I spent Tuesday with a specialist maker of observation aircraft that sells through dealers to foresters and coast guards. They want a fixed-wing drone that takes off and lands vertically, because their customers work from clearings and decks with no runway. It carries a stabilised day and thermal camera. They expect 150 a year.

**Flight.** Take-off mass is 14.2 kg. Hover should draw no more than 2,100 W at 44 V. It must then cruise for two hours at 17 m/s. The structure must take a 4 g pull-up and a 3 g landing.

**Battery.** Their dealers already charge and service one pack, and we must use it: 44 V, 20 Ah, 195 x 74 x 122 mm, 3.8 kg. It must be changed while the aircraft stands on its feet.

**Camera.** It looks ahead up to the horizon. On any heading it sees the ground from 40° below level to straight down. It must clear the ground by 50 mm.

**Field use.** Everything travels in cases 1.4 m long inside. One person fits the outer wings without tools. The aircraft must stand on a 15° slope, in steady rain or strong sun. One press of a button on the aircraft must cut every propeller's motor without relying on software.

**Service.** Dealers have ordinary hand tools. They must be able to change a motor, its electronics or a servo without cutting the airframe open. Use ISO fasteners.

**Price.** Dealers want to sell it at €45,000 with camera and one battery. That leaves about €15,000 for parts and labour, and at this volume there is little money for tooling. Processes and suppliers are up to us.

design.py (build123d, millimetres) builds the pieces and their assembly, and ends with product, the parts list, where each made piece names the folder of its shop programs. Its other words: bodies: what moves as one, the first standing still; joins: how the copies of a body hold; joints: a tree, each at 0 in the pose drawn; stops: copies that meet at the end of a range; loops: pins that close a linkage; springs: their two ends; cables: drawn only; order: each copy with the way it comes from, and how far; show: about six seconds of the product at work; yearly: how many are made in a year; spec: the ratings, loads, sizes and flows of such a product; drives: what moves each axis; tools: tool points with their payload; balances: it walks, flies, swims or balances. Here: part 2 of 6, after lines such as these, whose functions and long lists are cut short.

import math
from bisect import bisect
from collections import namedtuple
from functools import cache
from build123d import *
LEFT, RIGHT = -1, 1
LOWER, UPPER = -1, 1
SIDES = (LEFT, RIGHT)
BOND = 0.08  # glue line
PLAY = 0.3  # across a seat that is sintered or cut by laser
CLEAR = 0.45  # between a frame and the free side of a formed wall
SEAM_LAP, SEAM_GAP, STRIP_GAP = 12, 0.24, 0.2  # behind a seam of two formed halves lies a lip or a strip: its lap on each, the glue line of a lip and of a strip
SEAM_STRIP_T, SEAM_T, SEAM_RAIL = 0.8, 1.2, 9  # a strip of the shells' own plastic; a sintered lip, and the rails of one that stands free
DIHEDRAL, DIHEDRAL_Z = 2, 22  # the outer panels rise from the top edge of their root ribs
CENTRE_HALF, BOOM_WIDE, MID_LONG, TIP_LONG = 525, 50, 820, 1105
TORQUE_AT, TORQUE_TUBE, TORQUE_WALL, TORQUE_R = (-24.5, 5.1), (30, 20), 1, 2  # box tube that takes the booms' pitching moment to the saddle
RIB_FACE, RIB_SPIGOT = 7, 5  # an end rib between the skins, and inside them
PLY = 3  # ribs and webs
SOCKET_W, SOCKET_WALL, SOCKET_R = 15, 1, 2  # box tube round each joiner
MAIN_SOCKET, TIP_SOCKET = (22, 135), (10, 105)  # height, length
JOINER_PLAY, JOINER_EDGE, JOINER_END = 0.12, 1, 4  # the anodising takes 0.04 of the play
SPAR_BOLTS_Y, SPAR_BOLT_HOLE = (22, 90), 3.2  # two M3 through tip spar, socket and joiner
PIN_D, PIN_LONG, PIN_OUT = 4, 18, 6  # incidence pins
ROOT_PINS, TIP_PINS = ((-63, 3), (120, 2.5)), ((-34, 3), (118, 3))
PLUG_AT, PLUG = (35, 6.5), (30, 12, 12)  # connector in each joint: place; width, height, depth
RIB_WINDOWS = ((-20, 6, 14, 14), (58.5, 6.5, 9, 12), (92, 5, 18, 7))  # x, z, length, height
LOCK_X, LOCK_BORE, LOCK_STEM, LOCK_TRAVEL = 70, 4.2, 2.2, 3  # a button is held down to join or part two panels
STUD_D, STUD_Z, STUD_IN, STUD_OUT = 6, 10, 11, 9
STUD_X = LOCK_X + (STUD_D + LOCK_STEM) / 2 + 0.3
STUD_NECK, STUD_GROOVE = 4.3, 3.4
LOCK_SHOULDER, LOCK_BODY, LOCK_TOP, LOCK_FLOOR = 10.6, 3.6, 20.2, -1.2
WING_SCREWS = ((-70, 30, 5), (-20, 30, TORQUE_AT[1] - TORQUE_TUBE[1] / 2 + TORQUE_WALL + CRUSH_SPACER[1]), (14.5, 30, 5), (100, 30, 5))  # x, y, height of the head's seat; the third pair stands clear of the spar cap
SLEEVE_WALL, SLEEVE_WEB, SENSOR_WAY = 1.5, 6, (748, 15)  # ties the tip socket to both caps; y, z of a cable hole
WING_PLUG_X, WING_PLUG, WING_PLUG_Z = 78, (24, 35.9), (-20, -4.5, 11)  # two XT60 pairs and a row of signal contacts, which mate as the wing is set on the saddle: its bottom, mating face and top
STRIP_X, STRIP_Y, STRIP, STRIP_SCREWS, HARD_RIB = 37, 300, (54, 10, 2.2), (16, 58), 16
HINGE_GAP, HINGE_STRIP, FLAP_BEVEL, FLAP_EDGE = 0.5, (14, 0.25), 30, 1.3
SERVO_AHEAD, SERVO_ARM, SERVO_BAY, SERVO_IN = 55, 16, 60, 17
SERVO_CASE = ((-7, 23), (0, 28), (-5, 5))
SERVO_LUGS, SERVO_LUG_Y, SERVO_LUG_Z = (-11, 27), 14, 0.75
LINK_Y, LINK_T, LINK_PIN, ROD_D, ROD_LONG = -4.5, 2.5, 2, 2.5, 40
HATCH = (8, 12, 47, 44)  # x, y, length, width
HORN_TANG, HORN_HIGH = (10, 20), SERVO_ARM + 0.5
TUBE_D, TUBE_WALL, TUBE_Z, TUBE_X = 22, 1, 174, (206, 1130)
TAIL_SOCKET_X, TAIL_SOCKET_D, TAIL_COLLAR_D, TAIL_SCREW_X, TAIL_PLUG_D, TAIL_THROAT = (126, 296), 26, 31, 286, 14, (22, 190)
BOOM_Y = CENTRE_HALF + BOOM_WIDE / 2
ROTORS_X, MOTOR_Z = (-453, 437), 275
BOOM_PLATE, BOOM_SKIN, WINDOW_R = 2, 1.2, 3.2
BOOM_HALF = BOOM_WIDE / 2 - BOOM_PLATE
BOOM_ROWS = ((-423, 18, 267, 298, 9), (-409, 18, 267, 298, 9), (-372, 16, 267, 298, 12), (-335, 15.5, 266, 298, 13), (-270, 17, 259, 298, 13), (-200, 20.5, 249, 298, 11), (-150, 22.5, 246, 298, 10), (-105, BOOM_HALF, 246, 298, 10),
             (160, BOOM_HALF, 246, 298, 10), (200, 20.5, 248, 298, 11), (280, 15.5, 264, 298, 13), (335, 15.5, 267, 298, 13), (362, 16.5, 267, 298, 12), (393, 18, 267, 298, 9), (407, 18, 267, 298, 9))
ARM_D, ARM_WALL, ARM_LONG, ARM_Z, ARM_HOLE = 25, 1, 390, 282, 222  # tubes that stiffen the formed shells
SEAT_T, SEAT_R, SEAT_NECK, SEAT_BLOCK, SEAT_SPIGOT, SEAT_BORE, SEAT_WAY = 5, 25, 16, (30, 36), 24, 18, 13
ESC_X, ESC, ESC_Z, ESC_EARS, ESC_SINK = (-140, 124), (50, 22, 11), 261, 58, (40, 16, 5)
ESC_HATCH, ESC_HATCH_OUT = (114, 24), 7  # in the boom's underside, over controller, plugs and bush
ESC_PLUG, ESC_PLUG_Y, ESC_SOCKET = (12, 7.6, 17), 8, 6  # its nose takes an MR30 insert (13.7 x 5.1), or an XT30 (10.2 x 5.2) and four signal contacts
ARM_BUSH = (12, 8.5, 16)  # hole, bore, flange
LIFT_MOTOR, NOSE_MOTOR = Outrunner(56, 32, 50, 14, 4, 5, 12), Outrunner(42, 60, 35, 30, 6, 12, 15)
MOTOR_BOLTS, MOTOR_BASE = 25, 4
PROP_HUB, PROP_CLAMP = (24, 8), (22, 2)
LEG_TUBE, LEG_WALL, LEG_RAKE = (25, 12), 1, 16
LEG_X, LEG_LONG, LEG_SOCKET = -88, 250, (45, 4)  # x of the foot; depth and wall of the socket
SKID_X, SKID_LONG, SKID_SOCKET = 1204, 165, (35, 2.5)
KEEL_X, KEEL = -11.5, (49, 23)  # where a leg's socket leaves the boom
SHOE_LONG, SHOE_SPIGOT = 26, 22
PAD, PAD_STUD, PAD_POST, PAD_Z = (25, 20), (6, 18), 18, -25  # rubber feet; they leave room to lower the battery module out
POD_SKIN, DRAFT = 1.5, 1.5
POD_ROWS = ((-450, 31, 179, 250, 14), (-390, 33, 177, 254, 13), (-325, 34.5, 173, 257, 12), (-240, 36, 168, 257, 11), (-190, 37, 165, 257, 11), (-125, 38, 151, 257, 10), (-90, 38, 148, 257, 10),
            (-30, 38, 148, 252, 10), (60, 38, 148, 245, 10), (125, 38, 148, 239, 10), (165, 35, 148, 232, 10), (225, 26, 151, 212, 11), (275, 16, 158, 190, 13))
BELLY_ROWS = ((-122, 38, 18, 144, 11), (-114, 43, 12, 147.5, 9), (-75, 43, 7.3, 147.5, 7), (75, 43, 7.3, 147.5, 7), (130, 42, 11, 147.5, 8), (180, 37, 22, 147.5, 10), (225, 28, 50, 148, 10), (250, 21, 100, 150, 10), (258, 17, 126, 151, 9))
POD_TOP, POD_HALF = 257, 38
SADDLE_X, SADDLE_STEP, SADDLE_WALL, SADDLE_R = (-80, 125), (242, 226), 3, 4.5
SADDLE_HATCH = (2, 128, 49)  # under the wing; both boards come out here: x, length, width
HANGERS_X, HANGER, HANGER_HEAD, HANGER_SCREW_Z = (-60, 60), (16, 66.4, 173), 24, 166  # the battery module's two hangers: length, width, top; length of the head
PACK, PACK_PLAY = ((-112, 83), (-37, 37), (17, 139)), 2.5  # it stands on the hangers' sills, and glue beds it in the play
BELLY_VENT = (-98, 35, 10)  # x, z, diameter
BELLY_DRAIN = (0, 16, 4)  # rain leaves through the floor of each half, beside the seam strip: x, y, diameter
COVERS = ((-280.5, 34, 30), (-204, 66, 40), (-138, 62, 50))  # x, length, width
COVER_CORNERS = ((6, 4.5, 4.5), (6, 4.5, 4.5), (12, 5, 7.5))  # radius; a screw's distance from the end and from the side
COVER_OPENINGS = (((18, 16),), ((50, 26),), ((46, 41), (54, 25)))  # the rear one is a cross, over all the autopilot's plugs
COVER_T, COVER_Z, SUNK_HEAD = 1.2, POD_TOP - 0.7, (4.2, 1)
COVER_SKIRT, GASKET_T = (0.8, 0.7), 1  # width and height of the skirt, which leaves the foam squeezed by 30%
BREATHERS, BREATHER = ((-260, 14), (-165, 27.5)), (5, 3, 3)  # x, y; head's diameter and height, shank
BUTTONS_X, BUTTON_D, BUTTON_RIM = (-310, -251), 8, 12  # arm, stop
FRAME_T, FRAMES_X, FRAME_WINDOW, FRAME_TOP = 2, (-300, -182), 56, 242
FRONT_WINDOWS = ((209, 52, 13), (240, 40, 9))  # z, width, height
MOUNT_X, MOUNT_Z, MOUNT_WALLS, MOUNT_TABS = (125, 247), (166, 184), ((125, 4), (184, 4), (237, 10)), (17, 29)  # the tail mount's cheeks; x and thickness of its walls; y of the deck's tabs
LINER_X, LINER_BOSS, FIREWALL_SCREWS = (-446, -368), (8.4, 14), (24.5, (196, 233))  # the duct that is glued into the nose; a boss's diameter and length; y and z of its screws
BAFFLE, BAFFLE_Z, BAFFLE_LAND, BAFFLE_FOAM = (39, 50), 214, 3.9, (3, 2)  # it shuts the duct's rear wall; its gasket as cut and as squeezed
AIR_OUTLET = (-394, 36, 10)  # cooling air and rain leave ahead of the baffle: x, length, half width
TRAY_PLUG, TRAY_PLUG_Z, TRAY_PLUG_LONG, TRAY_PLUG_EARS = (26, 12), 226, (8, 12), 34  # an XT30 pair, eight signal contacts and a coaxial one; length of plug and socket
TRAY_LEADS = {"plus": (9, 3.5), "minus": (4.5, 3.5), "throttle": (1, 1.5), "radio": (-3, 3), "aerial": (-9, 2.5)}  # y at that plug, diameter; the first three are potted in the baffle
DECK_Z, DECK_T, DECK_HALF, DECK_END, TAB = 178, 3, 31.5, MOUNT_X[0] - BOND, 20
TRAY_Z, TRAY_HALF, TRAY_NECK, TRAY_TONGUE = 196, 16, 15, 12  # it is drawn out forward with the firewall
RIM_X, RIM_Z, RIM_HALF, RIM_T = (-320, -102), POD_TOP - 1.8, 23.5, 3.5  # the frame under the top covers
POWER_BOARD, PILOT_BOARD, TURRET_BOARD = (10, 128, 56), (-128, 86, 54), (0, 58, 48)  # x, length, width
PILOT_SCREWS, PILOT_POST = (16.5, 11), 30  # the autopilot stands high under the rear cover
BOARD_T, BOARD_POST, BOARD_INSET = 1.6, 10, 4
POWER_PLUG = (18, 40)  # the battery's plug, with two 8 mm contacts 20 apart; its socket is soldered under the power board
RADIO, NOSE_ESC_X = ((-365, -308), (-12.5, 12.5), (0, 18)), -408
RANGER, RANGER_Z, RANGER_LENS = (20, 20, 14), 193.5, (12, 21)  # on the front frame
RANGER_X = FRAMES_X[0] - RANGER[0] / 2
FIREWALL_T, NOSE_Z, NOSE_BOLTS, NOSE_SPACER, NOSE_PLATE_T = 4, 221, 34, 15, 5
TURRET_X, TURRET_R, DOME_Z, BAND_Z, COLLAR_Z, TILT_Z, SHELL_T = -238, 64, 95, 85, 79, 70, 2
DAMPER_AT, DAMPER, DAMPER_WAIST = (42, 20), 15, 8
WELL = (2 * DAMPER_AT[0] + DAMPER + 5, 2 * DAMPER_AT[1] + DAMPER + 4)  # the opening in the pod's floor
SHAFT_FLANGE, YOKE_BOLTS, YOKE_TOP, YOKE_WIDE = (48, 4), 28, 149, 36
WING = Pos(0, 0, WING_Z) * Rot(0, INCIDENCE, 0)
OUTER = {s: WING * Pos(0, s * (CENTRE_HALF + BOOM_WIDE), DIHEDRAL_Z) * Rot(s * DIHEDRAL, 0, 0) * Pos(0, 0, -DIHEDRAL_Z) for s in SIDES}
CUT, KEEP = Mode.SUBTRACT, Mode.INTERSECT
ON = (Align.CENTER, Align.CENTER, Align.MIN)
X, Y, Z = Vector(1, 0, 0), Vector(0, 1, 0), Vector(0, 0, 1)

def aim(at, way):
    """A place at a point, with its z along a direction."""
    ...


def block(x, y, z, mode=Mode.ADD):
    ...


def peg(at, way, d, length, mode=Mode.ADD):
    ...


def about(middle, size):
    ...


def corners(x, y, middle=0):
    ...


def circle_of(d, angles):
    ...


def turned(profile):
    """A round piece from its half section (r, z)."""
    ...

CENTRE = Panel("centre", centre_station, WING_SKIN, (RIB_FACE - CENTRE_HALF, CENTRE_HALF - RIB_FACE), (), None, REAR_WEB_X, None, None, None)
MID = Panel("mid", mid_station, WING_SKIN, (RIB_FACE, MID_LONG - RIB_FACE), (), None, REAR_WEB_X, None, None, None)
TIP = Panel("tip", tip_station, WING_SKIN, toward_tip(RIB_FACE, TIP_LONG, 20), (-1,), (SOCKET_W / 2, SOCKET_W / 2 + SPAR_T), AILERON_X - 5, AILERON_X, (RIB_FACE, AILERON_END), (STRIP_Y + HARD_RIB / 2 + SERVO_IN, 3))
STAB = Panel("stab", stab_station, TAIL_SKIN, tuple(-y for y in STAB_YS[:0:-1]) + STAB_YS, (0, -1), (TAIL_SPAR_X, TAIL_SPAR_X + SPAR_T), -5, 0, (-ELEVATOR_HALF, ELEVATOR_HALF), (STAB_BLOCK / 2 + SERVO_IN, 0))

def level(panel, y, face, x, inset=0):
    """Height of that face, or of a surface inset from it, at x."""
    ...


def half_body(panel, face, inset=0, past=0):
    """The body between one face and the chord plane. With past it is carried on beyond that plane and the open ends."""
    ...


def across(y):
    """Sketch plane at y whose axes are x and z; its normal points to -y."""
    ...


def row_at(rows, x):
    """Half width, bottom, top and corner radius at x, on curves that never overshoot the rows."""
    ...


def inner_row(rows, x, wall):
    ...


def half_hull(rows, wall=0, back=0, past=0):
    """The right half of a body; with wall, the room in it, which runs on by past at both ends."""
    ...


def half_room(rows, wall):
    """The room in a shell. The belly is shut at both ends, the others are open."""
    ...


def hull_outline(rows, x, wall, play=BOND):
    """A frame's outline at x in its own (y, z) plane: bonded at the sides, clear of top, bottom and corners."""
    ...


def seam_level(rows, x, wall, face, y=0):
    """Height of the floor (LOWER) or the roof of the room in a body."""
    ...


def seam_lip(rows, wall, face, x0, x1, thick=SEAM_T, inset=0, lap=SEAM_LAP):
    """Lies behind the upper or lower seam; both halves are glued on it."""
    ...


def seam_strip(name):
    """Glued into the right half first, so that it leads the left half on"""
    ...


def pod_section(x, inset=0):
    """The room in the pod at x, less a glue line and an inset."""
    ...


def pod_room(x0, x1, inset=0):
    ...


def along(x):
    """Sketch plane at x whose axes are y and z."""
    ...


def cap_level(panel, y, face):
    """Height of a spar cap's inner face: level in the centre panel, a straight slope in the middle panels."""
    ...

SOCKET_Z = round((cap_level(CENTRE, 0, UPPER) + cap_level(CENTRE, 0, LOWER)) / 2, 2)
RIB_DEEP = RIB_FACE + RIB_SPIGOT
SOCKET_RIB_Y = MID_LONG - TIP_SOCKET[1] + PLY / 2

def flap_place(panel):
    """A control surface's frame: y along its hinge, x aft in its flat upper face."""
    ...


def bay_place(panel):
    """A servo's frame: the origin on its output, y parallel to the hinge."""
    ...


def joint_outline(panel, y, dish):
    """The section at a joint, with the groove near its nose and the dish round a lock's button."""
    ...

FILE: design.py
def rib_windows(panel, socket_high):
    lightening = [(x, z, length, high, 3) for x, z, length, high in RIB_WINDOWS if x + length / 2 < panel.web]
    if socket_high == MAIN_SOCKET[0]:  # the first takes the torque tube's end
        lightening[0] = (*TORQUE_AT, *(size + 2 * BOND for size in TORQUE_TUBE), TORQUE_R)
    return [(0, SOCKET_Z, SOCKET_W + BOND, socket_high + BOND, SOCKET_R), (*PLUG_AT, PLUG[0] + BOND, PLUG[1] + BOND, 2), *lightening]


def socket(high, length, bolts=()):
    with BuildPart() as tube:
        with BuildSketch(across(0)):
            RectangleRounded(SOCKET_W, high, SOCKET_R)
            RectangleRounded(SOCKET_W - 2 * SOCKET_WALL, high - 2 * SOCKET_WALL, SOCKET_R - SOCKET_WALL, mode=CUT)
        extrude(amount=-length)
        for y in bolts:
            peg((-SOCKET_W, y, 0), X, SPAR_BOLT_HOLE, 2 * SOCKET_W, CUT)
    return tube.part


def make_socket_sleeve():
    ends = (SOCKET_RIB_Y + PLY / 2 + BOND, MID_LONG - RIB_DEEP - BOND)
    with BuildPart() as sleeve:
        with BuildSketch(Plane.YZ):
            Polygon(*((ends[k], cap_level(MID, ends[k], face) - face * BOND / 2) for k, face in ((0, LOWER), (1, LOWER), (1, UPPER), (0, UPPER))), align=None)
        extrude(amount=SLEEVE_WEB / 2, both=True)
        for wall, mode in ((SLEEVE_WALL, Mode.ADD), (0, CUT)):
            with BuildSketch(across(ends[0])):
                with Locations((0, SOCKET_Z)):
                    RectangleRounded(SOCKET_W + PLAY + 2 * wall, TIP_SOCKET[0] + PLAY + 2 * wall, SOCKET_R + wall)
            extrude(amount=ends[0] - ends[1], mode=mode)
        peg((-SOCKET_W, *SENSOR_WAY), X, 3, 2 * SOCKET_W, CUT)
    return sleeve.part


def joiner_outline(high, inboard, outboard, angle):
    """In (y, z) about the joint's face, with a lead-in at both ends."""
    half, turn = (high - 2 * SOCKET_WALL - JOINER_PLAY) / 2, Pos(0, DIHEDRAL_Z) * Rot(0, 0, angle) * Pos(0, -DIHEDRAL_Z)
    tip = lambda y, way: [(y - way * 4, SOCKET_Z - way * half), (y, SOCKET_Z - way * (half - 1.5)), (y, SOCKET_Z + way * (half - 1.5)), (y - way * 4, SOCKET_Z + way * half)]
    knee = [[((DIHEDRAL_Z - z) * math.tan(math.radians(angle / 2)), z)] * bool(angle) for z in (SOCKET_Z - half, SOCKET_Z + half)]
    return [*tip(-inboard, -1), *knee[0], *(tuple((turn * Pos(*p)).position)[:2] for p in tip(outboard, 1)), *knee[1]]


def joiner(outline, bolts=()):
    with BuildPart() as bar:
        with BuildSketch(Plane.YZ):
            Polygon(*outline, align=None)
        extrude(amount=(SOCKET_W - 2 * SOCKET_WALL - JOINER_PLAY) / 2, both=True)
        chamfer([e for f in bar.faces().filter_by(Axis.X) for e in f.edges()], JOINER_EDGE)
        for y in bolts:
            peg((-SOCKET_W, y, SOCKET_Z), X, SPAR_BOLT_HOLE, 2 * SOCKET_W, CUT)
    return bar.part


MAIN_JOINER = joiner_outline(MAIN_SOCKET[0], BOOM_WIDE + MAIN_SOCKET[1] - JOINER_END, MAIN_SOCKET[1] - JOINER_END, DIHEDRAL)
TIP_JOINER = joiner_outline(TIP_SOCKET[0], TIP_SOCKET[1] - JOINER_END, TIP_SOCKET[1] - JOINER_END, 0)
LOCK_BUTTON = [(0, LOCK_FLOOR + LOCK_TRAVEL), (LOCK_STEM / 2, LOCK_FLOOR + LOCK_TRAVEL), (LOCK_STEM / 2, LOCK_SHOULDER - LOCK_BODY), (LOCK_BORE / 2 - 0.05, LOCK_SHOULDER - LOCK_BODY), (LOCK_BORE / 2 - 0.05, LOCK_SHOULDER),
               (LOCK_STEM / 2, LOCK_SHOULDER), (LOCK_STEM / 2, LOCK_TOP - 0.4), (LOCK_STEM / 2 - 0.4, LOCK_TOP), (0, LOCK_TOP)]
LOCK_STUD = [(0, -STUD_IN), (STUD_D / 2, -STUD_IN), (STUD_D / 2, (RIB_FACE - STUD_GROOVE) / 2), (STUD_NECK / 2, (RIB_FACE - STUD_GROOVE) / 2), (STUD_NECK / 2, (RIB_FACE + STUD_GROOVE) / 2), (STUD_D / 2, (RIB_FACE + STUD_GROOVE) / 2),
             (STUD_D / 2, STUD_OUT - 2), (STUD_D / 2 - 1, STUD_OUT), (0, STUD_OUT)]
LOCK_SPRING_LONG = LOCK_SHOULDER - LOCK_BODY - LOCK_FLOOR


def tube(outer, inner, length, start=0):
    return turned([(inner / 2, start), (outer / 2, start), (outer / 2, start + length), (inner / 2, start + length)])


def flap_rows(panel, count=16):
    """Sections of a control surface in its own frame: y, chord, and x, z of the foot of its bevel."""
    y0, y1 = panel.flap[0] + 1.5 * (panel is not STAB), panel.flap[1]
    rows, back, lean = [], flap_place(panel).inverse(), math.tan(math.radians(FLAP_BEVEL))
    for y in (y0 + (y1 - y0) * k / count for k in range(count + 1)):
        tail, foot = ((back * Pos(x, y, z)).position for x, z in ((panel.station(y)[1], 0), (panel.hinge, level(panel, y, LOWER, panel.hinge))))
        slope = (-FLAP_EDGE - foot.Z) / (tail.X - foot.X)
        x = (HINGE_GAP - (foot.Z - slope * foot.X + 0.8) * lean) / (1 + slope * lean)
        rows.append((foot.Y, tail.X, x, foot.Z + slope * (x - foot.X)))
    return rows


def horn_slot(panel):
    """x, y, length, width and floor of the slot for the horn, in the surface's frame."""
    middle = (flap_place(panel).inverse() * bay_place(panel) * Pos(SERVO_AHEAD + sum(HORN_TANG) / 2, LINK_Y, HORN_HIGH - SERVO_ARM - 2)).position
    return round(middle.X, 1), middle.Y, HORN_TANG[1] - HORN_TANG[0] + 6, LINK_T + 0.1, -1.4


@cache
def flap(panel):
    x, y, length, wide, floor = horn_slot(panel)
    with BuildPart() as surface:
        add(Solid.make_loft([Wire.make_polygon([(HINGE_GAP, v, 0), (chord, v, 0), (chord, v, -FLAP_EDGE), (foot, v, z), (HINGE_GAP, v, -0.8)]) for v, chord, foot, z in flap_rows(panel)]))
        with BuildSketch(Plane.XY.offset(floor)):
            with Locations((x, y)):
                SlotOverall(length, wide)
        extrude(amount=-20, mode=CUT)
    return surface.part


def hinge_strip(panel):
    with BuildPart() as strip:
        Box(HINGE_STRIP[0], panel.flap[1] - panel.flap[0] - 4, HINGE_STRIP[1], align=ON)
    return strip.part


def make_servo_tray():
    with BuildPart() as tray:
        with BuildSketch():
            with Locations((HATCH[0], SERVO_BAY / 2 - SERVO_IN)):
                Rectangle(HATCH[2] + 3, SERVO_BAY - BOND)
            with Locations((HATCH[0], 10)):
                RectangleRounded(SERVO_CASE[0][1] - SERVO_CASE[0][0] + 0.6, 38, 0.5, mode=CUT)
            with Locations(*((x, SERVO_LUG_Y) for x in SERVO_LUGS)):
                Circle(1, mode=CUT)  # M2
        extrude(amount=PLY / 2, both=True)
    return tray.part


@cache
def servo_cover(panel):
    """Flush in the lower skin; its two screws also clamp the servo to its tray."""
    bay = bay_place(panel)
    with BuildPart() as cover:
        with BuildSketch():
            with Locations((panel.hinge - SERVO_AHEAD + HATCH[0], panel.servo[0] + HATCH[1])):
                RectangleRounded(HATCH[2] - 0.6, HATCH[3] - 0.6, 4)
        extrude(amount=-15)
        add(half_body(panel, LOWER, 1, 1), mode=CUT)
        with Locations(bay):
            for x in SERVO_LUGS:
                peg((x, SERVO_LUG_Y, -SERVO_LUG_Z), -Z, 6.5, 12)
        add(half_body(panel, LOWER, 0, 1), mode=KEEP)
        with Locations(bay):
            for x in SERVO_LUGS:
                peg((x, SERVO_LUG_Y, 0), -Z, 2.4, 15, CUT)
                peg((x, SERVO_LUG_Y, -SERVO_LUG_Z - 2), -Z, 4.6, 15, CUT)
            block((-11, 11), about(LINK_Y, 6), (-15, 0), CUT)  # for the arm
    return cover.part


def make_horn():
    with BuildPart() as horn:
        with BuildSketch(Plane.XZ):
            with BuildLine():
                Polyline((0, -3), (HORN_TANG[1], HORN_HIGH - 6), (HORN_TANG[1], HORN_HIGH), (HORN_TANG[0], HORN_HIGH), (HORN_TANG[0], HORN_HIGH - 7.5), (0, 3))
                ThreePointArc((0, 3), (-3, 0), (0, -3))
            make_face()
            Circle(LINK_PIN / 2, mode=CUT)
        extrude(amount=LINK_T / 2, both=True)
    return horn.part


def strip_section(play, over):
    """The strip cover seen along the span: a flat floor, and the wing's face, raised by over."""
    top = [(x, level(TIP, STRIP_Y, UPPER, x)) for x in (STRIP_X + (STRIP[0] + play) * (k / 6 - 0.5) for k in range(7))]
    with BuildSketch() as section:
        with BuildLine():
            face = [(x, z + over) for x, z in top]
            Spline(face)
            Polyline(face[0], *((x, z - STRIP[2]) for x, z in (top[0], top[-1])), face[-1])
        make_face()
    return section.sketch


def make_strip_cover():
    """Flush in the upper skin; shuts the slot through which the aileron servo's lead is drawn."""
    section = strip_section(0, 0)
    with BuildPart() as strip:
        extrude(Plane.XZ * section, amount=STRIP[1] / 2, both=True)
        fillet(strip.edges().filter_by(Axis.Z), 2)
        for x in STRIP_SCREWS:
            countersink(x, 0, strip_seat(x))
    return strip.part


def strip_seat(x):
    return round(level(TIP, STRIP_Y, UPPER, x) - 0.1, 1)


def countersink(x, y, top):
    """For a cover screw whose head ends at that height."""
    peg((x, y, top), -Z, 2.4, 5, CUT)
    with Locations(aim((x, y, top + 0.5), -Z)):
        Cone(SUNK_HEAD[0] / 2 + 0.5, 0.5, SUNK_HEAD[0] / 2, align=ON, mode=CUT)


# ---------------------------------------------------------------- formed halves of pod, belly and booms

def in_wing(x, z):
    """x, z in the aircraft of a point of the wing's section."""
    p = (WING * Pos(x, 0, z)).position
    return p.X, p.Z


def hull_openings(rows):
    """Windows (x, z, length, height) and holes (x, z, diameter) in the side; notches (x, length, half width, UPPER or LOWER) at the seam."""
    if rows is BOOM_ROWS:
        return ([(*in_wing(0, SOCKET_Z), 17, 23), (*in_wing(*PLUG_AT), PLUG[0] + 3, PLUG[1] + 4)], [(*in_wing(*p), 6.5) for p in ROOT_PINS] + [(*in_wing(STUD_X, STUD_Z), 7.5)],
                [(x + math.copysign(ESC_HATCH_OUT, x), ESC_HATCH[0], ESC_HATCH[1] / 2, LOWER) for x in ESC_X] + [(KEEL_X, KEEL[0] + 2 * PLAY, KEEL[1] / 2 + PLAY, LOWER)])
    hangers = [(x, HANGER_HEAD + 1, HANGER[1] / 2 + 0.4, LOWER if rows is POD_ROWS else UPPER) for x in HANGERS_X]
    if rows is BELLY_ROWS:
        return [], [BELLY_VENT], hangers
    tops = [(cover[0], length, wide / 2, UPPER) for cover, sizes in zip(COVERS, COVER_OPENINGS) for length, wide in sizes] + [(x, BUTTON_D + 0.6, BUTTON_D / 2 + 0.3, UPPER) for x in BUTTONS_X]
    return [], [(x, HANGER_SCREW_Z, 4.5) for x in HANGERS_X], [*hangers, *tops, (TURRET_X, WELL[0], WELL[1] / 2, LOWER), (RANGER_X, 14, 7, LOWER), (*AIR_OUTLET, LOWER)]


SADDLE_CUT = [(SADDLE_X[0] - 0.2, 275), (SADDLE_X[0] - 0.2, SADDLE_STEP[0] - 0.2), (SADDLE_X[1] + 0.2, SADDLE_STEP[1] - 0.2), (SADDLE_X[1] + 0.2, 275)]
COVER_SCREWS = [p for (x, length, wide), (_, end, side) in zip(COVERS, COVER_CORNERS) for p in corners(length / 2 - end, wide / 2 - side, x)]
LAND_R = 4  # at both ends of a cover's land


@cache
def hull_half(rows, wall):
    windows, holes, notches = hull_openings(rows)
    with BuildPart() as openings:
        if holes:
            with BuildSketch(across(-1)):
                for x, z, length, high in windows:
                    with Locations((x, z)):
                        RectangleRounded(length, high, WINDOW_R)
                for x, z, d in holes:
                    with Locations((x, z)):
                        Circle(d / 2)
            extrude(amount=-50)
        if rows is POD_ROWS:
            with BuildSketch(across(-1)) as seat:
                Polygon(*SADDLE_CUT, align=None)
                fillet(seat.vertices(), SADDLE_R)
            extrude(amount=-50)
            block((RIM_X[0] - 1, RIM_X[1] + 1), (-1, RIM_HALF + PLAY), (RIM_Z - 2, RIM_Z + BOND / 2))  # the land of the cover rim
            for x, y in COVER_SCREWS[1::2]:
                peg((x, y, POD_TOP + 1), -Z, 2.5, 6)
            for x, length, wide in COVERS:  # flat lands for the gaskets
                with BuildSketch(across(-1)):
                    with Locations((x, COVER_Z + LAND_R)):
                        SlotOverall(length + 2 * LAND_R, 2 * LAND_R)
                extrude(amount=-1 - wide / 2 - PLAY)
        if rows is BELLY_ROWS:
            peg((*BELLY_DRAIN[:2], 0), Z, BELLY_DRAIN[2], PACK[2][0])
        for x, length, half, face in notches:
            block(about(x, length), (-1, half), about(row_at(rows, x)[2 if face == UPPER else 1], 24))
    with BuildPart() as shell:
        if rows is BELLY_ROWS:  # shut at both ends
            add(half_hull(rows, 0, 1))
            add(half_room(rows, wall), mode=CUT)
            split(bisect_by=Plane.XZ, keep=Keep.BOTTOM)
        else:
            add(half_hull(rows))
            add(half_room(rows, wall), mode=CUT)
        add(openings.part, mode=CUT)
    return shell.part


# ---------------------------------------------------------------- landing gear

RAKE = Rot(0, LEG_RAKE, 0) * Pos(0, 0, SHOE_LONG)  # from the top of a pad to the lower end of its tube
LEG_FOOT, SKID_FOOT = Pos(LEG_X, 0, PAD_Z), Pos(SKID_X, 0, PAD_Z) * Rot(0, 0, 180)


def leg_section(grown=0):
    with BuildSketch() as oval:
        SlotOverall(*(size + 2 * grown for size in LEG_TUBE))
    return oval.sketch


def leg_tube(length):
    outside, inside = leg_section(), leg_section(-LEG_WALL)
    with BuildPart() as leg:
        extrude(outside, amount=length)
        extrude(inside, amount=length, mode=CUT)
    return leg.part


def make_leg():
    return leg_tube(LEG_LONG)


def make_skid():
    return leg_tube(SKID_LONG)


def make_leg_shoe():
    """Glued into the end of a leg or the skid; its pad stands upright."""
    spigot = leg_section(-LEG_WALL - PLAY / 2)
    with BuildPart() as shoe:
        with BuildSketch():
            RectangleRounded(PAD_POST + 1, PAD_POST, PAD_POST / 2 - 0.5)
        with BuildSketch(Plane(RAKE)):
            RectangleRounded(*LEG_TUBE, LEG_TUBE[1] / 2 - 0.5)
        loft()
        peg((0, 0, 0), Z, PAD_STUD[0] + 7, PAD_STUD[1] + 3)
        extrude(Plane(RAKE) * spigot, amount=SHOE_SPIGOT)
        peg((0, 0, 0), Z, PAD_STUD[0] + 1, PAD_STUD[1] + 0.6, CUT)
    return shoe.part


# ---------------------------------------------------------------- lift booms

ARM_ENDS = (ROTORS_X[0] + SEAT_BLOCK[1] + ARM_LONG, ROTORS_X[1] - SEAT_BLOCK[1] - ARM_LONG)
CORE_X = (ESC_X[0] - ESC_EARS / 2 - 4, ESC_X[1] + ESC_EARS / 2 + 4)
CHEEK_X, CHEEK_Z, ESC_SEAT = (-75, 130), (257, 286), -3.5
CORE_Z, PIN_BLOCK = (247.9, 296), 14
HATCHES_X = [about(x + math.copysign(ESC_HATCH_OUT, x), ESC_HATCH[0] + 2) for x in ESC_X]
ARM_TIPS = (ROTORS_X[0] + SEAT_BLOCK[1] + 1, ROTORS_X[1] - SEAT_BLOCK[1] - 1)
SEAM_STRIPS = {  # body, wall, seam, from x to x
    "Front upper boom strip": (BOOM_ROWS, BOOM_SKIN, UPPER, ARM_TIPS[0], CORE_X[0] - 1), "Front lower boom strip": (BOOM_ROWS, BOOM_SKIN, LOWER, ARM_TIPS[0], HATCHES_X[0][0]),
    "Rear upper boom strip": (BOOM_ROWS, BOOM_SKIN, UPPER, CORE_X[1] + 1, ARM_TIPS[1]), "Rear lower boom strip": (BOOM_ROWS, BOOM_SKIN, LOWER, HATCHES_X[1][1], ARM_TIPS[1]),
    "Pod seam strip": (POD_ROWS, POD_SKIN, LOWER, FRAMES_X[1] + FRAME_T + 1, HANGERS_X[0] - HANGER_HEAD / 2 - 1), "Belly seam strip": (BELLY_ROWS, POD_SKIN, LOWER, PACK[0][0] + 8, 200),
}
BOOM_STRIPS = list(SEAM_STRIPS)[:4]

@cache
def boom_core():
    """Holds the joiner, both tubes, both controllers, the leg, and the pins, studs and plugs of the two joints, which a root rib lines up while their glue sets"""
    half, here, flank = BOOM_HALF - BOOM_SKIN - BOND, Pos(0, -BOOM_Y, 0), ESC[1] / 2 + 0.5
    faces = ((here * WING * Pos(0, CENTRE_HALF, 0), 1), (here * OUTER[RIGHT], -1))
    floor, mouth, bore = row_at(BOOM_ROWS, KEEL_X)[1], Plane(LEG_FOOT * RAKE * Pos(0, 0, LEG_LONG - LEG_SOCKET[0])), leg_section(PLAY / 2)
    with BuildPart() as core:
        block((-13, 13), (-half, half), CORE_Z)
        peg((CORE_X[0], 0, ARM_Z), X, ARM_D + 3, CORE_X[1] - CORE_X[0])
        for s in SIDES:
            block(CHEEK_X, (s * (half - 2), s * half), CHEEK_Z)
            for x, length, low in ((ROOT_PINS[0][0], PIN_BLOCK, CHEEK_Z[0]), (ROOT_PINS[1][0], PIN_BLOCK, CORE_Z[0]), (PLUG_AT[0], PLUG[0] + 5, CHEEK_Z[0] - 3)):
                block(about(x, length), (s * flank, s * half), (low, ARM_Z))
            block(about(STUD_X, 11), (s * (ESC_PLUG_Y + ESC_PLUG[1] / 2 + PLAY), s * half), (CHEEK_Z[0], ARM_Z))  # clear of the rear controller's plug
        for x in ESC_X:
            block(about(x, ESC_EARS + 8), (-4, 4), (ESC_Z, ARM_Z - ARM_D / 2))
        with BuildSketch(along(0)):  # all this follows the shells' corners
            with Locations((0, sum(CORE_Z) / 2)):
                RectangleRounded(2 * half, CORE_Z[1] - CORE_Z[0], 9)
        extrude(amount=200, both=True, mode=KEEP)
        add(seam_lip(BOOM_ROWS, BOOM_SKIN, UPPER, CORE_X[0] + 1, CORE_X[1] - 1))
        add(seam_lip(BOOM_ROWS, BOOM_SKIN, LOWER, HATCHES_X[0][1], HATCHES_X[1][0]))
        with BuildSketch(Plane.XY.offset(floor)) as keel:
            with Locations((KEEL_X, 0)):
                RectangleRounded(*KEEL, 2)
        with BuildSketch(mouth):
            RectangleRounded(*(size + 2 * LEG_SOCKET[1] for size in LEG_TUBE), LEG_TUBE[1] / 2 + LEG_SOCKET[1] - 0.5)
        loft()
        extrude(keel.sketch, amount=ARM_Z - floor - 4.5, dir=Z)
        extrude(mouth * bore, amount=LEG_SOCKET[0], mode=CUT)
        for end, way in zip(ARM_ENDS, (-X, X)):
            peg((end, 0, ARM_Z), way, ARM_D + PLAY, 200, CUT)
        for x in (x + k * ESC_EARS / 2 for x in ESC_X for k in (-1, 1)):
            peg((x, 0, ESC_Z), Z, 1.8, 9, CUT)
        block(about(KEEL_X, KEEL[0] + 4), (-7, 7), (249, 254.5), CUT)  # cable way under the joiner
        for place, inward in faces:
            with Locations(place):
                wide, high = (size - 2 * SOCKET_WALL - JOINER_PLAY + PLAY for size in (SOCKET_W, MAIN_SOCKET[0]))
                block(about(0, wide), (0, inward * BOOM_WIDE) if inward > 0 else (0, -3), about(SOCKET_Z, high), CUT)
                block(about(PLUG_AT[0], PLUG[0] + PLAY), (0, inward * (PLUG[2] + 3)), about(PLUG_AT[1], PLUG[1] + PLAY), CUT)
                peg((STUD_X, 0, STUD_Z), Y * inward, STUD_D + PLAY, STUD_IN, CUT)
                for x, z in ROOT_PINS:
                    peg((x, 0, z), Y * inward, PIN_D + PLAY, PIN_LONG - PIN_OUT, CUT)
    return core.part


def make_front_upper_boom_strip():
    return seam_strip("Front upper boom strip")


def make_front_lower_boom_strip():
    return seam_strip("Front lower boom strip")


def make_rear_upper_boom_strip():
    return seam_strip("Rear upper boom strip")


def make_rear_lower_boom_strip():
    return seam_strip("Rear lower boom strip")


def controller_cover(x):
    """Flush in the boom's underside, with its x toward the motor; its two screws also clamp the controller"""
    ends = about(ESC_HATCH_OUT, ESC_HATCH[0] - 2 * PLAY)
    floor = [(u, row_at(BOOM_ROWS, x + math.copysign(1, x) * u)[1] + 0.2 - ESC_Z) for u in (ends[0] + (ends[1] - ends[0]) * k / 8 for k in range(9))]
    roof = [(u, z + BOOM_SKIN) for u, z in floor]
    with BuildPart() as cover:
        with BuildSketch(Plane.XZ):
            with BuildLine():
                Spline(floor), Spline(roof), Line(floor[0], roof[0]), Line(floor[-1], roof[-1])
            make_face()
        extrude(amount=ESC_HATCH[1] / 2 - PLAY, both=True)
        low = roof[4][1] - 0.1
        block(about(0, ESC[0]), about(0, ESC[1] - 1), (low, -ESC[2] - PLAY))
        for k in (-1, 1):
            peg((k * ESC_EARS / 2, 0, low), Z, 6.8, -2 - low)
            peg((k * ESC_EARS / 2, 0, 0), -Z, 2.4, 20, CUT)
            peg((k * ESC_EARS / 2, 0, ESC_SEAT), -Z, 4.6, 20, CUT)
        block(about(0, ESC_SINK[0] + 2 * PLAY), about(0, ESC_SINK[1] + 2 * PLAY), (-20, 0), CUT)
    return cover.part


def make_controller_cover():
    return controller_cover(ESC_X[0])


def make_rear_controller_cover():
    return controller_cover(ESC_X[1])


def make_cable_bush():
    """Lines the hole of a boom tube, and is rounded where the motor's leads bend over it"""
    (hole, bore, flange), foot = ARM_BUSH, -ARM_D / 2 - 1.2
    with BuildPart() as bush:
        peg((0, 0, foot), Z, flange, 5)
        peg((-flange, 0, 0), X, ARM_D + BOND, 2 * flange, CUT)
        peg((0, 0, foot), Z, hole - 0.2, 5.5)
        peg((0, 0, foot), Z, bore, 6, CUT)
        fillet(bush.edges().filter_by(GeomType.CIRCLE).filter_by(lambda edge: abs(edge.radius - bore / 2) < 0.01), 1)
    return bush.part


def make_boom_plate():
    """The incidence pins are glued into its reamed holes, right at the joint's face."""
    outline = joint_outline(CENTRE, 0, True)
    with BuildPart() as plate:
        with BuildSketch(Plane.XZ):
            add(outline)
            with Locations((0, SOCKET_Z)):
                RectangleRounded(SOCKET_W - 1.5, MAIN_SOCKET[0] - 1.4, 1, mode=CUT)
            with Locations(PLUG_AT):
                RectangleRounded(PLUG[0] + 0.6, PLUG[1] + 0.6, 2, mode=CUT)
            with Locations(*ROOT_PINS):
                Circle(PIN_D / 2 + 0.05, mode=CUT)
            with Locations((STUD_X, STUD_Z)):
                Circle(STUD_D / 2 + 0.3, mode=CUT)
        extrude(amount=BOOM_PLATE / 2, both=True)
    return plate.part


def make_boom_tube():
    with BuildPart() as arm:
        peg((0, 0, 0), X, ARM_D, ARM_LONG)
        peg((0, 0, 0), X, ARM_D - 2 * ARM_WALL, ARM_LONG, CUT)
        peg((ARM_HOLE, 0, 0), -Z, ARM_BUSH[0], ARM_D, CUT)  # the motor's leads come out here, over the hatch
    return arm.part


SEAT_SECTION = (2 * (BOOM_ROWS[0][1] - BOOM_SKIN - BOND), 26, 8)


def seat_outline():
    with BuildSketch() as flat:
        Circle(SEAT_R)
        with Locations((SEAT_BLOCK[0] / 2, 0)):
            Rectangle(SEAT_BLOCK[0], SEAT_NECK)
    return flat.sketch


def make_motor_seat():
    axis, outline = ARM_Z - MOTOR_Z, seat_outline()
    with BuildPart() as seat:
        extrude(outline, amount=SEAT_T, dir=-Z)
        with BuildSketch(along(SEAT_BLOCK[0])):
            with Locations((0, SEAT_SECTION[1] / 2 - SEAT_T)):
                RectangleRounded(*SEAT_SECTION)
        extrude(amount=SEAT_BLOCK[1] - SEAT_BLOCK[0])
        peg((SEAT_BLOCK[1], 0, axis), X, ARM_D - 2 * ARM_WALL - 0.1, SEAT_SPIGOT)
        peg((SEAT_BLOCK[0], 0, axis), X, SEAT_WAY, 40, CUT)
        peg((SEAT_BLOCK[1], 0, axis), X, SEAT_BORE, 40, CUT)
        peg((0, 0, 0), -Z, 12, SEAT_T, CUT)
        for x, y in circle_of(MOTOR_BOLTS, range(0, 360, 90)):
            peg((x, y, 0), -Z, 3.4, SEAT_T, CUT)
        for x, y in circle_of(34, range(45, 360, 90)):  # cooling air
            peg((x, y, 0), -Z, 10, SEAT_T, CUT)
    return seat.part


def make_bright_propeller_clamp():
    return make_propeller_clamp()


def make_propeller_clamp():
    with BuildPart() as clamp:
        with BuildSketch():
            Circle(PROP_CLAMP[0] / 2)
            Circle(2, mode=CUT)
            with PolarLocations(LIFT_MOTOR.bolts / 2, 2):
                Circle(1.6, mode=CUT)
        extrude(amount=PROP_CLAMP[1])
    return clamp.part


# ---------------------------------------------------------------- pod

def wing_screw_top(x, y):
    """Where a wing screw's insert begins, in the wing's frame."""
    return x, y, round(level(CENTRE, 0, LOWER, x) - 1.2, 1)


def make_saddle():
    """Carries the wing above, the deck within and the battery module below"""
    inner = POD_HALF - POD_SKIN - BOND
    room = inner - SADDLE_WALL
    top = [in_wing(x, level(CENTRE, 0, LOWER, x)) for x in (-79.5, -76, -70, -60, -45, -20, 10, 40, 70, 100, 126.5)]
    with BuildPart() as saddle:
        for wall, half, mode in ((0, POD_HALF, Mode.ADD), (SADDLE_WALL, room, CUT)):
            with BuildSketch(Plane.XZ) as side:
                with BuildLine():
                    edge = [(x, z - wall) for x, z in top]
                    Spline(edge)
                    Polyline(edge[0], (edge[0][0], SADDLE_STEP[0] - wall), (edge[-1][0], SADDLE_STEP[1] - wall), edge[-1])
                make_face()
                with Locations((sum(SADDLE_X) / 2, 245)):
                    Rectangle(SADDLE_X[1] - SADDLE_X[0] - 2 * wall, 80, mode=KEEP)
                if not wall:
                    fillet([group.sort_by(Axis.Y)[0] for group in side.vertices().group_by(Axis.X)], SADDLE_R)
            extrude(amount=half, both=True, mode=mode)
        for s in SIDES:
            with BuildSketch(across(s * (inner + room) / 2)):
                Polygon((SADDLE_X[0] + 3, 160), (SADDLE_X[1] - 3, 160), (SADDLE_X[1] - 3, SADDLE_STEP[1] + 1), (SADDLE_X[0] + 3, SADDLE_STEP[0] + 1), align=None)
                with Locations((-38, 205), (22, 205), (82, 205)):
                    RectangleRounded(46, 36, 8, mode=CUT)
                with Locations(*((x, HANGER_SCREW_Z) for x in HANGERS_X)):
                    Circle(2.25, mode=CUT)
            extrude(amount=SADDLE_WALL / 2, both=True)
            block((SADDLE_X[0] + 3, SADDLE_X[1] - 3), (s * 28, s * inner), (DECK_Z - 3, DECK_Z))
        floor = (HANGERS_X[0] + HANGER_HEAD / 2 + 1, HANGERS_X[1] - HANGER_HEAD / 2 - 1)
        add(seam_lip(POD_ROWS, POD_SKIN, LOWER, *floor))
        for x in (floor[0] + 1, floor[1] - 1 - FRAME_T):  # two ties carry that lip
            with BuildSketch(along(x)):
                with Locations((0, seam_level(POD_ROWS, x, POD_SKIN + SEAM_T, LOWER))):
                    RectangleRounded(2 * room + 3, 28, 9, align=(Align.CENTER, Align.MIN))
                    Rectangle(2 * POD_HALF, 14, align=(Align.CENTER, Align.MIN), mode=KEEP)
            extrude(amount=FRAME_T)
        with Locations(WING):
            for x, y, z in (wing_screw_top(x, s * y) for x, y, _ in WING_SCREWS for s in SIDES):
                peg((x, y, z - 0.6), -Z, 10, 10)
                peg((x, y, z + 3), -Z, 5, 12, CUT)
                peg((x, y, z), -Z, 4.2, 12, CUT)
            block(about(WING_PLUG_X + 1, WING_PLUG[0] + 2), about(0, WING_PLUG[1] + 4), (WING_PLUG_Z[0] + 4, WING_PLUG_Z[1] - 1))
            block(about(WING_PLUG_X, WING_PLUG[0] + PLAY), about(0, WING_PLUG[1] + PLAY), (WING_PLUG_Z[0], 0), CUT)
        with BuildSketch(Plane.XY.offset(SADDLE_STEP[1])):
            with Locations((SADDLE_HATCH[0], 0)):
                RectangleRounded(*SADDLE_HATCH[1:], 8)
            with Locations(*board_holes(POWER_BOARD)):
                Circle(3.5)  # for the driver
        extrude(amount=50, mode=CUT)
    return saddle.part


def board_holes(board):
    if board is TURRET_BOARD:
        return corners(YOKE_BOLTS / 2, YOKE_BOLTS / 2)
    if board is PILOT_BOARD:
        return corners(*PILOT_SCREWS, COVERS[2][0])
    return corners(board[1] / 2 - BOARD_INSET, board[2] / 2 - BOARD_INSET, board[0])


def make_deck():
    front = FRAMES_X[0] + FRAME_T
    with BuildPart() as deck:
        with BuildSketch(Plane.XY.offset(DECK_Z)):
            edge = [(FRAMES_X[0], TAB / 2), (front, TAB / 2), (front, DECK_HALF - 1), (TURRET_X - 28, DECK_HALF), (DECK_END, DECK_HALF),
                    *((x, y) for y, xs in zip(MOUNT_TABS[::-1], ((DECK_END, sum(MOUNT_WALLS[0])), (sum(MOUNT_WALLS[0]), DECK_END))) for x in xs)]
            Polygon(*((x, -y) for x, y in edge), *edge[::-1], align=None)
            with Locations((TURRET_X, 0)):
                Circle(26, mode=CUT)
            with Locations(*corners(*DAMPER_AT, TURRET_X)):
                Circle(2.25, mode=CUT)
            with Locations(*board_holes(POWER_BOARD), *board_holes(PILOT_BOARD)):
                Circle(1.5, mode=CUT)  # M3
            with Locations((HANGERS_X[1], 0)):
                Rectangle(*(size + 2 * PLAY for size in POWER_PLUG), mode=CUT)
            for x, length in ((COVERS[2][0], 22), (-84, 52), (0, 88), (97, 34)):
                with Locations((x, 0)):
                    RectangleRounded(length, 40, 8, mode=CUT)
        extrude(amount=DECK_T)
    return deck.part


RADIO_SCREWS = [(RADIO[0][0] + 4, -9), (RADIO[0][1] - 4, 9)]
TRAY_TOP, BAFFLE_X = TRAY_Z + DECK_T, LINER_X[1] - FRAME_T - BAFFLE_FOAM[1]
FIREWALL_HOLES = [(s * FIREWALL_SCREWS[0], z) for z in FIREWALL_SCREWS[1] for s in SIDES]


def make_tray():
    """Tenoned into the firewall; its tongue finds the front frame's slot before the plugs meet"""
    nose, neck, rear = LINER_X[0], BAFFLE_X - FRAME_T, FRAMES_X[0] - PLAY
    with BuildPart() as tray:
        with BuildSketch(Plane.XY.offset(TRAY_Z)):
            edge = [(nose - FIREWALL_T, TRAY_HALF), (nose, TRAY_HALF), (nose, TRAY_HALF + 3), (nose + 8, TRAY_HALF + 3), (nose + 16, TRAY_HALF), (neck, TRAY_HALF), (neck, TRAY_NECK),
                    (rear, TRAY_NECK), (rear, TAB / 2), (rear + TRAY_TONGUE - 4, TAB / 2), (rear + TRAY_TONGUE, TAB / 2 - 3)]
            Polygon(*((x, -y) for x, y in edge), *edge[::-1], align=None)
            with Locations(*((NOSE_ESC_X + k * ESC_EARS / 2, 0) for k in (-1, 1))):
                Circle(1.25, mode=CUT)  # M2.5
            with Locations(*RADIO_SCREWS):
                Circle(1.4, mode=CUT)
            with Locations((NOSE_ESC_X, 0)):
                RectangleRounded(40, 16, 5, mode=CUT)
        extrude(amount=DECK_T)
    return tray.part


def frame(x):
    """Glued in all round, where it shuts one end of the turret well."""
    outline, front = along(x).to_local_coords(Face(pod_section(x))), x == FRAMES_X[0]
    windows = FRONT_WINDOWS if front else [((DECK_Z + FRAME_TOP) / 2, FRAME_WINDOW, FRAME_TOP - DECK_Z)]
    with BuildPart() as plate:
        with BuildSketch(along(x)):
            add(outline)
            with Locations((0, RIM_Z - RIM_T + 5)):
                Rectangle(2 * RIM_HALF + 0.4, 10, mode=CUT)
            for z, wide, high in windows:
                with Locations((0, z)):
                    RectangleRounded(wide, high, 3, mode=CUT)
            with Locations((0, DECK_Z + DECK_T / 2)):
                Rectangle((TAB if front else 2 * DECK_HALF) + PLAY, DECK_T + PLAY, mode=CUT)
            if front:
                with Locations((0, TRAY_Z + DECK_T / 2)):
                    Rectangle(TAB + PLAY, DECK_T + PLAY, mode=CUT)
                with Locations((0, TRAY_PLUG_Z)):
                    RectangleRounded(*(size + PLAY for size in TRAY_PLUG), 2, mode=CUT)
                    with GridLocations(TRAY_PLUG_EARS, 0, 2, 1):
                        Circle(1.25, mode=CUT)  # M2.5
                with Locations((0, 188)):
                    Circle(2.5, mode=CUT)  # the range finder covers it
        extrude(amount=FRAME_T)
    return plate.part


def make_nose_liner():
    """The wet duct. It is glued to both shells all round, takes the firewall's screws, and its rear wall parts it from the dry bay"""
    (front, rear), (boss, long) = LINER_X, LINER_BOSS
    with BuildPart() as liner:
        add(pod_room(front, rear))
        add(pod_room(front - 1, rear - FRAME_T, SEAM_T), mode=CUT)
        for y, z in FIREWALL_HOLES:
            peg((front, y, z), X, boss, long)
            block((front, front + long), (y, math.copysign(inner_row(POD_ROWS, front, POD_SKIN + SEAM_GAP + 0.2)[0], y)), about(z, boss - 3))
            peg((front, y, z), X, 4, 8, CUT)
        with BuildSketch(along(rear)):
            with Locations((0, BAFFLE_Z)):
                RectangleRounded(*(size - 2 * BAFFLE_LAND for size in BAFFLE), 1)
        extrude(amount=-FRAME_T - 1, mode=CUT)
        for face, end in ((UPPER, RIM_X[0] - 1), (LOWER, FRAMES_X[0] - BOND)):
            add(seam_lip(POD_ROWS, POD_SKIN, face, rear - 1, end, SEAM_RAIL))
            add(seam_lip(POD_ROWS, POD_SKIN, face, rear, end + 1, SEAM_RAIL, SEAM_T, SEAM_LAP - SEAM_T), mode=CUT)
        peg((RANGER_X, 0, RANGER_Z), -Z, RANGER_LENS[0] + PLAY, 30, CUT)
        block(about(*AIR_OUTLET[:2]), about(0, 2 * AIR_OUTLET[2]), (170, TRAY_Z - 10), CUT)
    return liner.part


def make_baffle():
    """Rides on the tray and shuts the duct, so that the radio lies dry; its two rails carry the tray's plug"""
    wall = 2 * TRAY_NECK - TRAY_PLUG[0]
    bridge = (FRAMES_X[0] - TRAY_PLUG_LONG[0] + 0.5, FRAMES_X[0] - 0.5)
    with BuildPart() as baffle:
        with BuildSketch(along(BAFFLE_X)):
            with Locations((0, BAFFLE_Z)):
                RectangleRounded(*BAFFLE, 3)
            with Locations((0, TRAY_Z + DECK_T / 2)):
                Rectangle(2 * TRAY_NECK + PLAY, DECK_T + PLAY, mode=CUT)
            for y, d in list(TRAY_LEADS.values())[:3]:
                with Locations((y, TRAY_PLUG_Z)):
                    Circle((d + PLAY) / 2, mode=CUT)
        extrude(amount=-FRAME_T)
        for s in SIDES:
            block((BAFFLE_X, bridge[1]), (s * (RADIO[1][1] + 0.5), s * TRAY_NECK), (TRAY_TOP + PLAY / 2, TRAY_TOP + 12))
        block(bridge, about(0, 2 * TRAY_NECK), (TRAY_TOP + PLAY / 2, TRAY_PLUG_Z + (TRAY_PLUG[1] + wall) / 2))
        with BuildSketch(along(bridge[0])):
            with Locations((0, TRAY_PLUG_Z)):
                RectangleRounded(*(size + PLAY for size in TRAY_PLUG), 2)
            with Locations((0, TRAY_TOP + 10)):
                RectangleRounded(20, 13, 3)
        extrude(amount=TRAY_PLUG_LONG[0], mode=CUT)
    return baffle.part


def make_baffle_gasket():
    """Closed-cell foam, drawn as cut"""
    with BuildPart() as seal:
        with BuildSketch(along(BAFFLE_X)):
            with Locations((0, BAFFLE_Z)):
                RectangleRounded(*BAFFLE, 3)
                RectangleRounded(*(size - 2 * BAFFLE_LAND for size in BAFFLE), 1, mode=CUT)
        extrude(amount=BAFFLE_FOAM[0])
    return seal.part


def make_turret_well():
    """Glued to the floor and under the deck, it shuts the turret's opening off from the dry bay"""
    front, rear = FRAMES_X[0] + FRAME_T + BOND, FRAMES_X[1] - BOND
    with BuildPart() as well:
        add(pod_room(front, rear))
        split(bisect_by=Plane.XY.offset(DECK_Z - BOND), keep=Keep.BOTTOM)
        with BuildSketch(Plane.XY.offset(DECK_Z)):
            with Locations((TURRET_X, 0)):
                RectangleRounded(WELL[0], WELL[1] - 2, DAMPER / 2)
        extrude(amount=-20, mode=CUT)
    return well.part


def mount_half(x):
    return inner_row(POD_ROWS, x, POD_SKIN)[0] - BOND / 2


def make_tail_mount():
    """Holds the tail socket in three walls; two long cheeks are glued to the shells, and the deck is tenoned into its front"""
    xs = [MOUNT_X[0] + (MOUNT_X[1] - MOUNT_X[0]) * k / 10 for k in range(11)]
    with BuildPart() as mount:
        with BuildSketch(Plane.XY.offset(MOUNT_Z[0])):
            with BuildLine():
                right, left = ([(x, s * mount_half(x)) for x in xs] for s in (RIGHT, LEFT))
                Spline(right), Spline(left), Line(right[0], left[0]), Line(right[-1], left[-1])
            make_face()
            for (x0, thick), (x1, _) in zip(MOUNT_WALLS, MOUNT_WALLS[1:]):
                with BuildLine():
                    right, left = ([(x, s * (mount_half(x) - 2)) for x in (x0 + thick + (x1 - x0 - thick) * k / 4 for k in range(5))] for s in (RIGHT, LEFT))
                    Spline(right), Spline(left), Line(right[0], left[0]), Line(right[-1], left[-1])
                make_face(mode=CUT)
        extrude(amount=MOUNT_Z[1] - MOUNT_Z[0])
        front = (MOUNT_X[0], sum(MOUNT_WALLS[0]))
        block(front, about(0, 2 * (mount_half(front[1]) - CLEAR)), (160, 200))
        for x, thick in MOUNT_WALLS:
            peg((x, 0, TUBE_Z), X, TAIL_SOCKET_D + 6, 10)
        for face, start in ((LOWER, HANGERS_X[1] + HANGER_HEAD / 2 + 1), (UPPER, MOUNT_X[0] + 1)):  # lips behind the tail cone's seams, on a post at each wall
            add(seam_lip(POD_ROWS, POD_SKIN, face, start, MOUNT_X[1] - 6))
            for x, _ in MOUNT_WALLS:
                block((x + 1.5, x + 3.5), (-5, 5), (TUBE_Z, seam_level(POD_ROWS, x + 2.5, POD_SKIN + SEAM_T, face)))
        peg((MOUNT_X[0], 0, TUBE_Z), X, TAIL_SOCKET_D + PLAY, MOUNT_X[1], CUT)
        for s in SIDES:
            block(front, (s * (MOUNT_TABS[0] - PLAY / 2), s * (MOUNT_TABS[1] + PLAY / 2)), about(DECK_Z + DECK_T / 2, DECK_T + PLAY), CUT)
    return mount.part


NOSE_HOLES = [(y, NOSE_Z + z) for y, z in corners(NOSE_BOLTS / 2, NOSE_BOLTS / 2)]


def make_firewall():
    """Screwed to the nose liner; it comes off with the tray, the controller and the radio."""
    outline = hull_outline(POD_ROWS, POD_ROWS[0][0], POD_SKIN, 2 * PLAY)
    with BuildPart() as wall:
        with BuildSketch(along(POD_ROWS[0][0])):
            add(outline)
            with Locations(*NOSE_HOLES):
                Circle(1.5, mode=CUT)  # M3
            with Locations(*FIREWALL_HOLES):
                Circle(1.7, mode=CUT)
            with Locations((0, TRAY_Z + DECK_T / 2)):
                Rectangle(2 * TRAY_HALF + PLAY, DECK_T + PLAY, mode=CUT)
            with Locations((0, TRAY_Z + 1)):  # for the controller's plugs and cooling air
                RectangleRounded(ESC[1] + 4, 44, 1.5, align=(Align.CENTER, Align.MIN), mode=CUT)
        extrude(amount=FIREWALL_T)
    return wall.part


GPS = (44, 34, 10)  # satellite receiver
GPS_Z, COVER_SEAT = POD_TOP - 1 - GPS[2], COVER_SKIRT[1] + COVER_T


def make_cover_rim():
    """Under the pod's top: takes the covers' screws and the buttons"""
    with BuildPart() as rim:
        block(RIM_X, (-RIM_HALF, RIM_HALF), (RIM_Z - RIM_T, RIM_Z))
        for at, y in COVER_SCREWS:
            peg((at, y, RIM_Z), -Z, 5.5, 8.5)
        for (at, *_), sizes in zip(COVERS, COVER_OPENINGS):
            for length, wide in sizes:
                block(about(at, length), about(0, wide), (GPS_Z, POD_TOP), CUT)
        for at in BUTTONS_X:
            peg((at, 0, POD_TOP), -Z, BUTTON_D + PLAY, 10, CUT)
        for at, y in COVER_SCREWS:
            peg((at, y, POD_TOP), -Z, 1.8, 12, CUT)
        peg((*BREATHERS[0], POD_TOP), -Z, BREATHER[2] + 0.5, 10, CUT)
    return rim.part


def top_cover(k, receiver=False):
    """Its skirt lands on the shell, round the gasket."""
    (x, length, wide), r = COVERS[k], COVER_CORNERS[k][0]
    with BuildPart() as cover:
        with BuildSketch():
            RectangleRounded(length, wide, r)
        extrude(amount=COVER_SEAT)
        with BuildSketch():
            RectangleRounded(length - 2 * COVER_SKIRT[0], wide - 2 * COVER_SKIRT[0], r - COVER_SKIRT[0])
        extrude(amount=COVER_SKIRT[1], mode=CUT)
        for at, y in COVER_SCREWS[4 * k:4 * k + 4]:
            countersink(at - x, y, COVER_SEAT)
        if receiver:  # a pad to glue it on
            block(about(0, GPS[0] - 6), about(0, GPS[1] - 6), (GPS_Z + GPS[2] - COVER_Z, COVER_SEAT))
    return cover.part


def gasket(k):
    """Closed-cell foam, drawn as cut"""
    (x, length, wide), inset = COVERS[k], COVER_SKIRT[0] + 0.2
    with BuildPart() as seal:
        with BuildSketch():
            RectangleRounded(length - 2 * inset, wide - 2 * inset, COVER_CORNERS[k][0] - inset)
            for size in COVER_OPENINGS[k]:
                RectangleRounded(*size, 1.5, mode=CUT)
            with Locations(*((at - x, y) for at, y in COVER_SCREWS[4 * k:4 * k + 4])):
                Circle(1.25, mode=CUT)
        extrude(amount=GASKET_T)
    return seal.part


def make_hanger():
    """A ring round the battery. Its head is screwed between the saddle's cheeks, and finds its way in before the plug does"""
    outline, sill, neck = hull_outline(BELLY_ROWS, 0, POD_SKIN), PACK[2][0] - BOND / 2, PACK[2][1] + PACK_PLAY
    with BuildPart() as hanger:
        block(about(0, HANGER_HEAD), about(0, HANGER[1]), (neck, HANGER[2]))
        chamfer(hanger.edges().group_by(Axis.Z)[-1], 1.5)
        with BuildSketch(along(0)):
            add(outline)
            with Locations((0, sill)):
                RectangleRounded(PACK[1][1] - PACK[1][0] + PACK_PLAY, neck - sill, 3, align=(Align.CENTER, Align.MIN), mode=CUT)
        extrude(amount=HANGER[0] / 2, both=True)
        with BuildSketch(along(0)):
            with Locations((-24, 150), (24, 150)):
                RectangleRounded(9, 7, 3)
            with Locations((0, PACK[2][1])):  # the pack's leads lie here as the ring slides on
                RectangleRounded(30, 20, 3)
        extrude(amount=HANGER_HEAD, both=True, mode=CUT)
        block(about(0, POWER_PLUG[0] + PLAY), about(0, POWER_PLUG[1] + PLAY), (155, 180), CUT)
        block((-4, 4), (-14, 14), (PACK[2][1], 155), CUT)
        block(about(0, HANGER_HEAD), (-POD_HALF, POD_HALF), (0, seam_level(BELLY_ROWS, 0, POD_SKIN + SEAM_GAP + SEAM_STRIP_T + CLEAR, LOWER, SEAM_LAP)), CUT)  # the seam strip passes here
        for s in SIDES:
            peg((0, s * HANGER[1] / 2, HANGER_SCREW_Z), Y * -s, 5, 9, CUT)
    return hanger.part


def make_pod_seam_strip():
    return seam_strip("Pod seam strip")


def make_belly_seam_strip():
    return seam_strip("Belly seam strip")
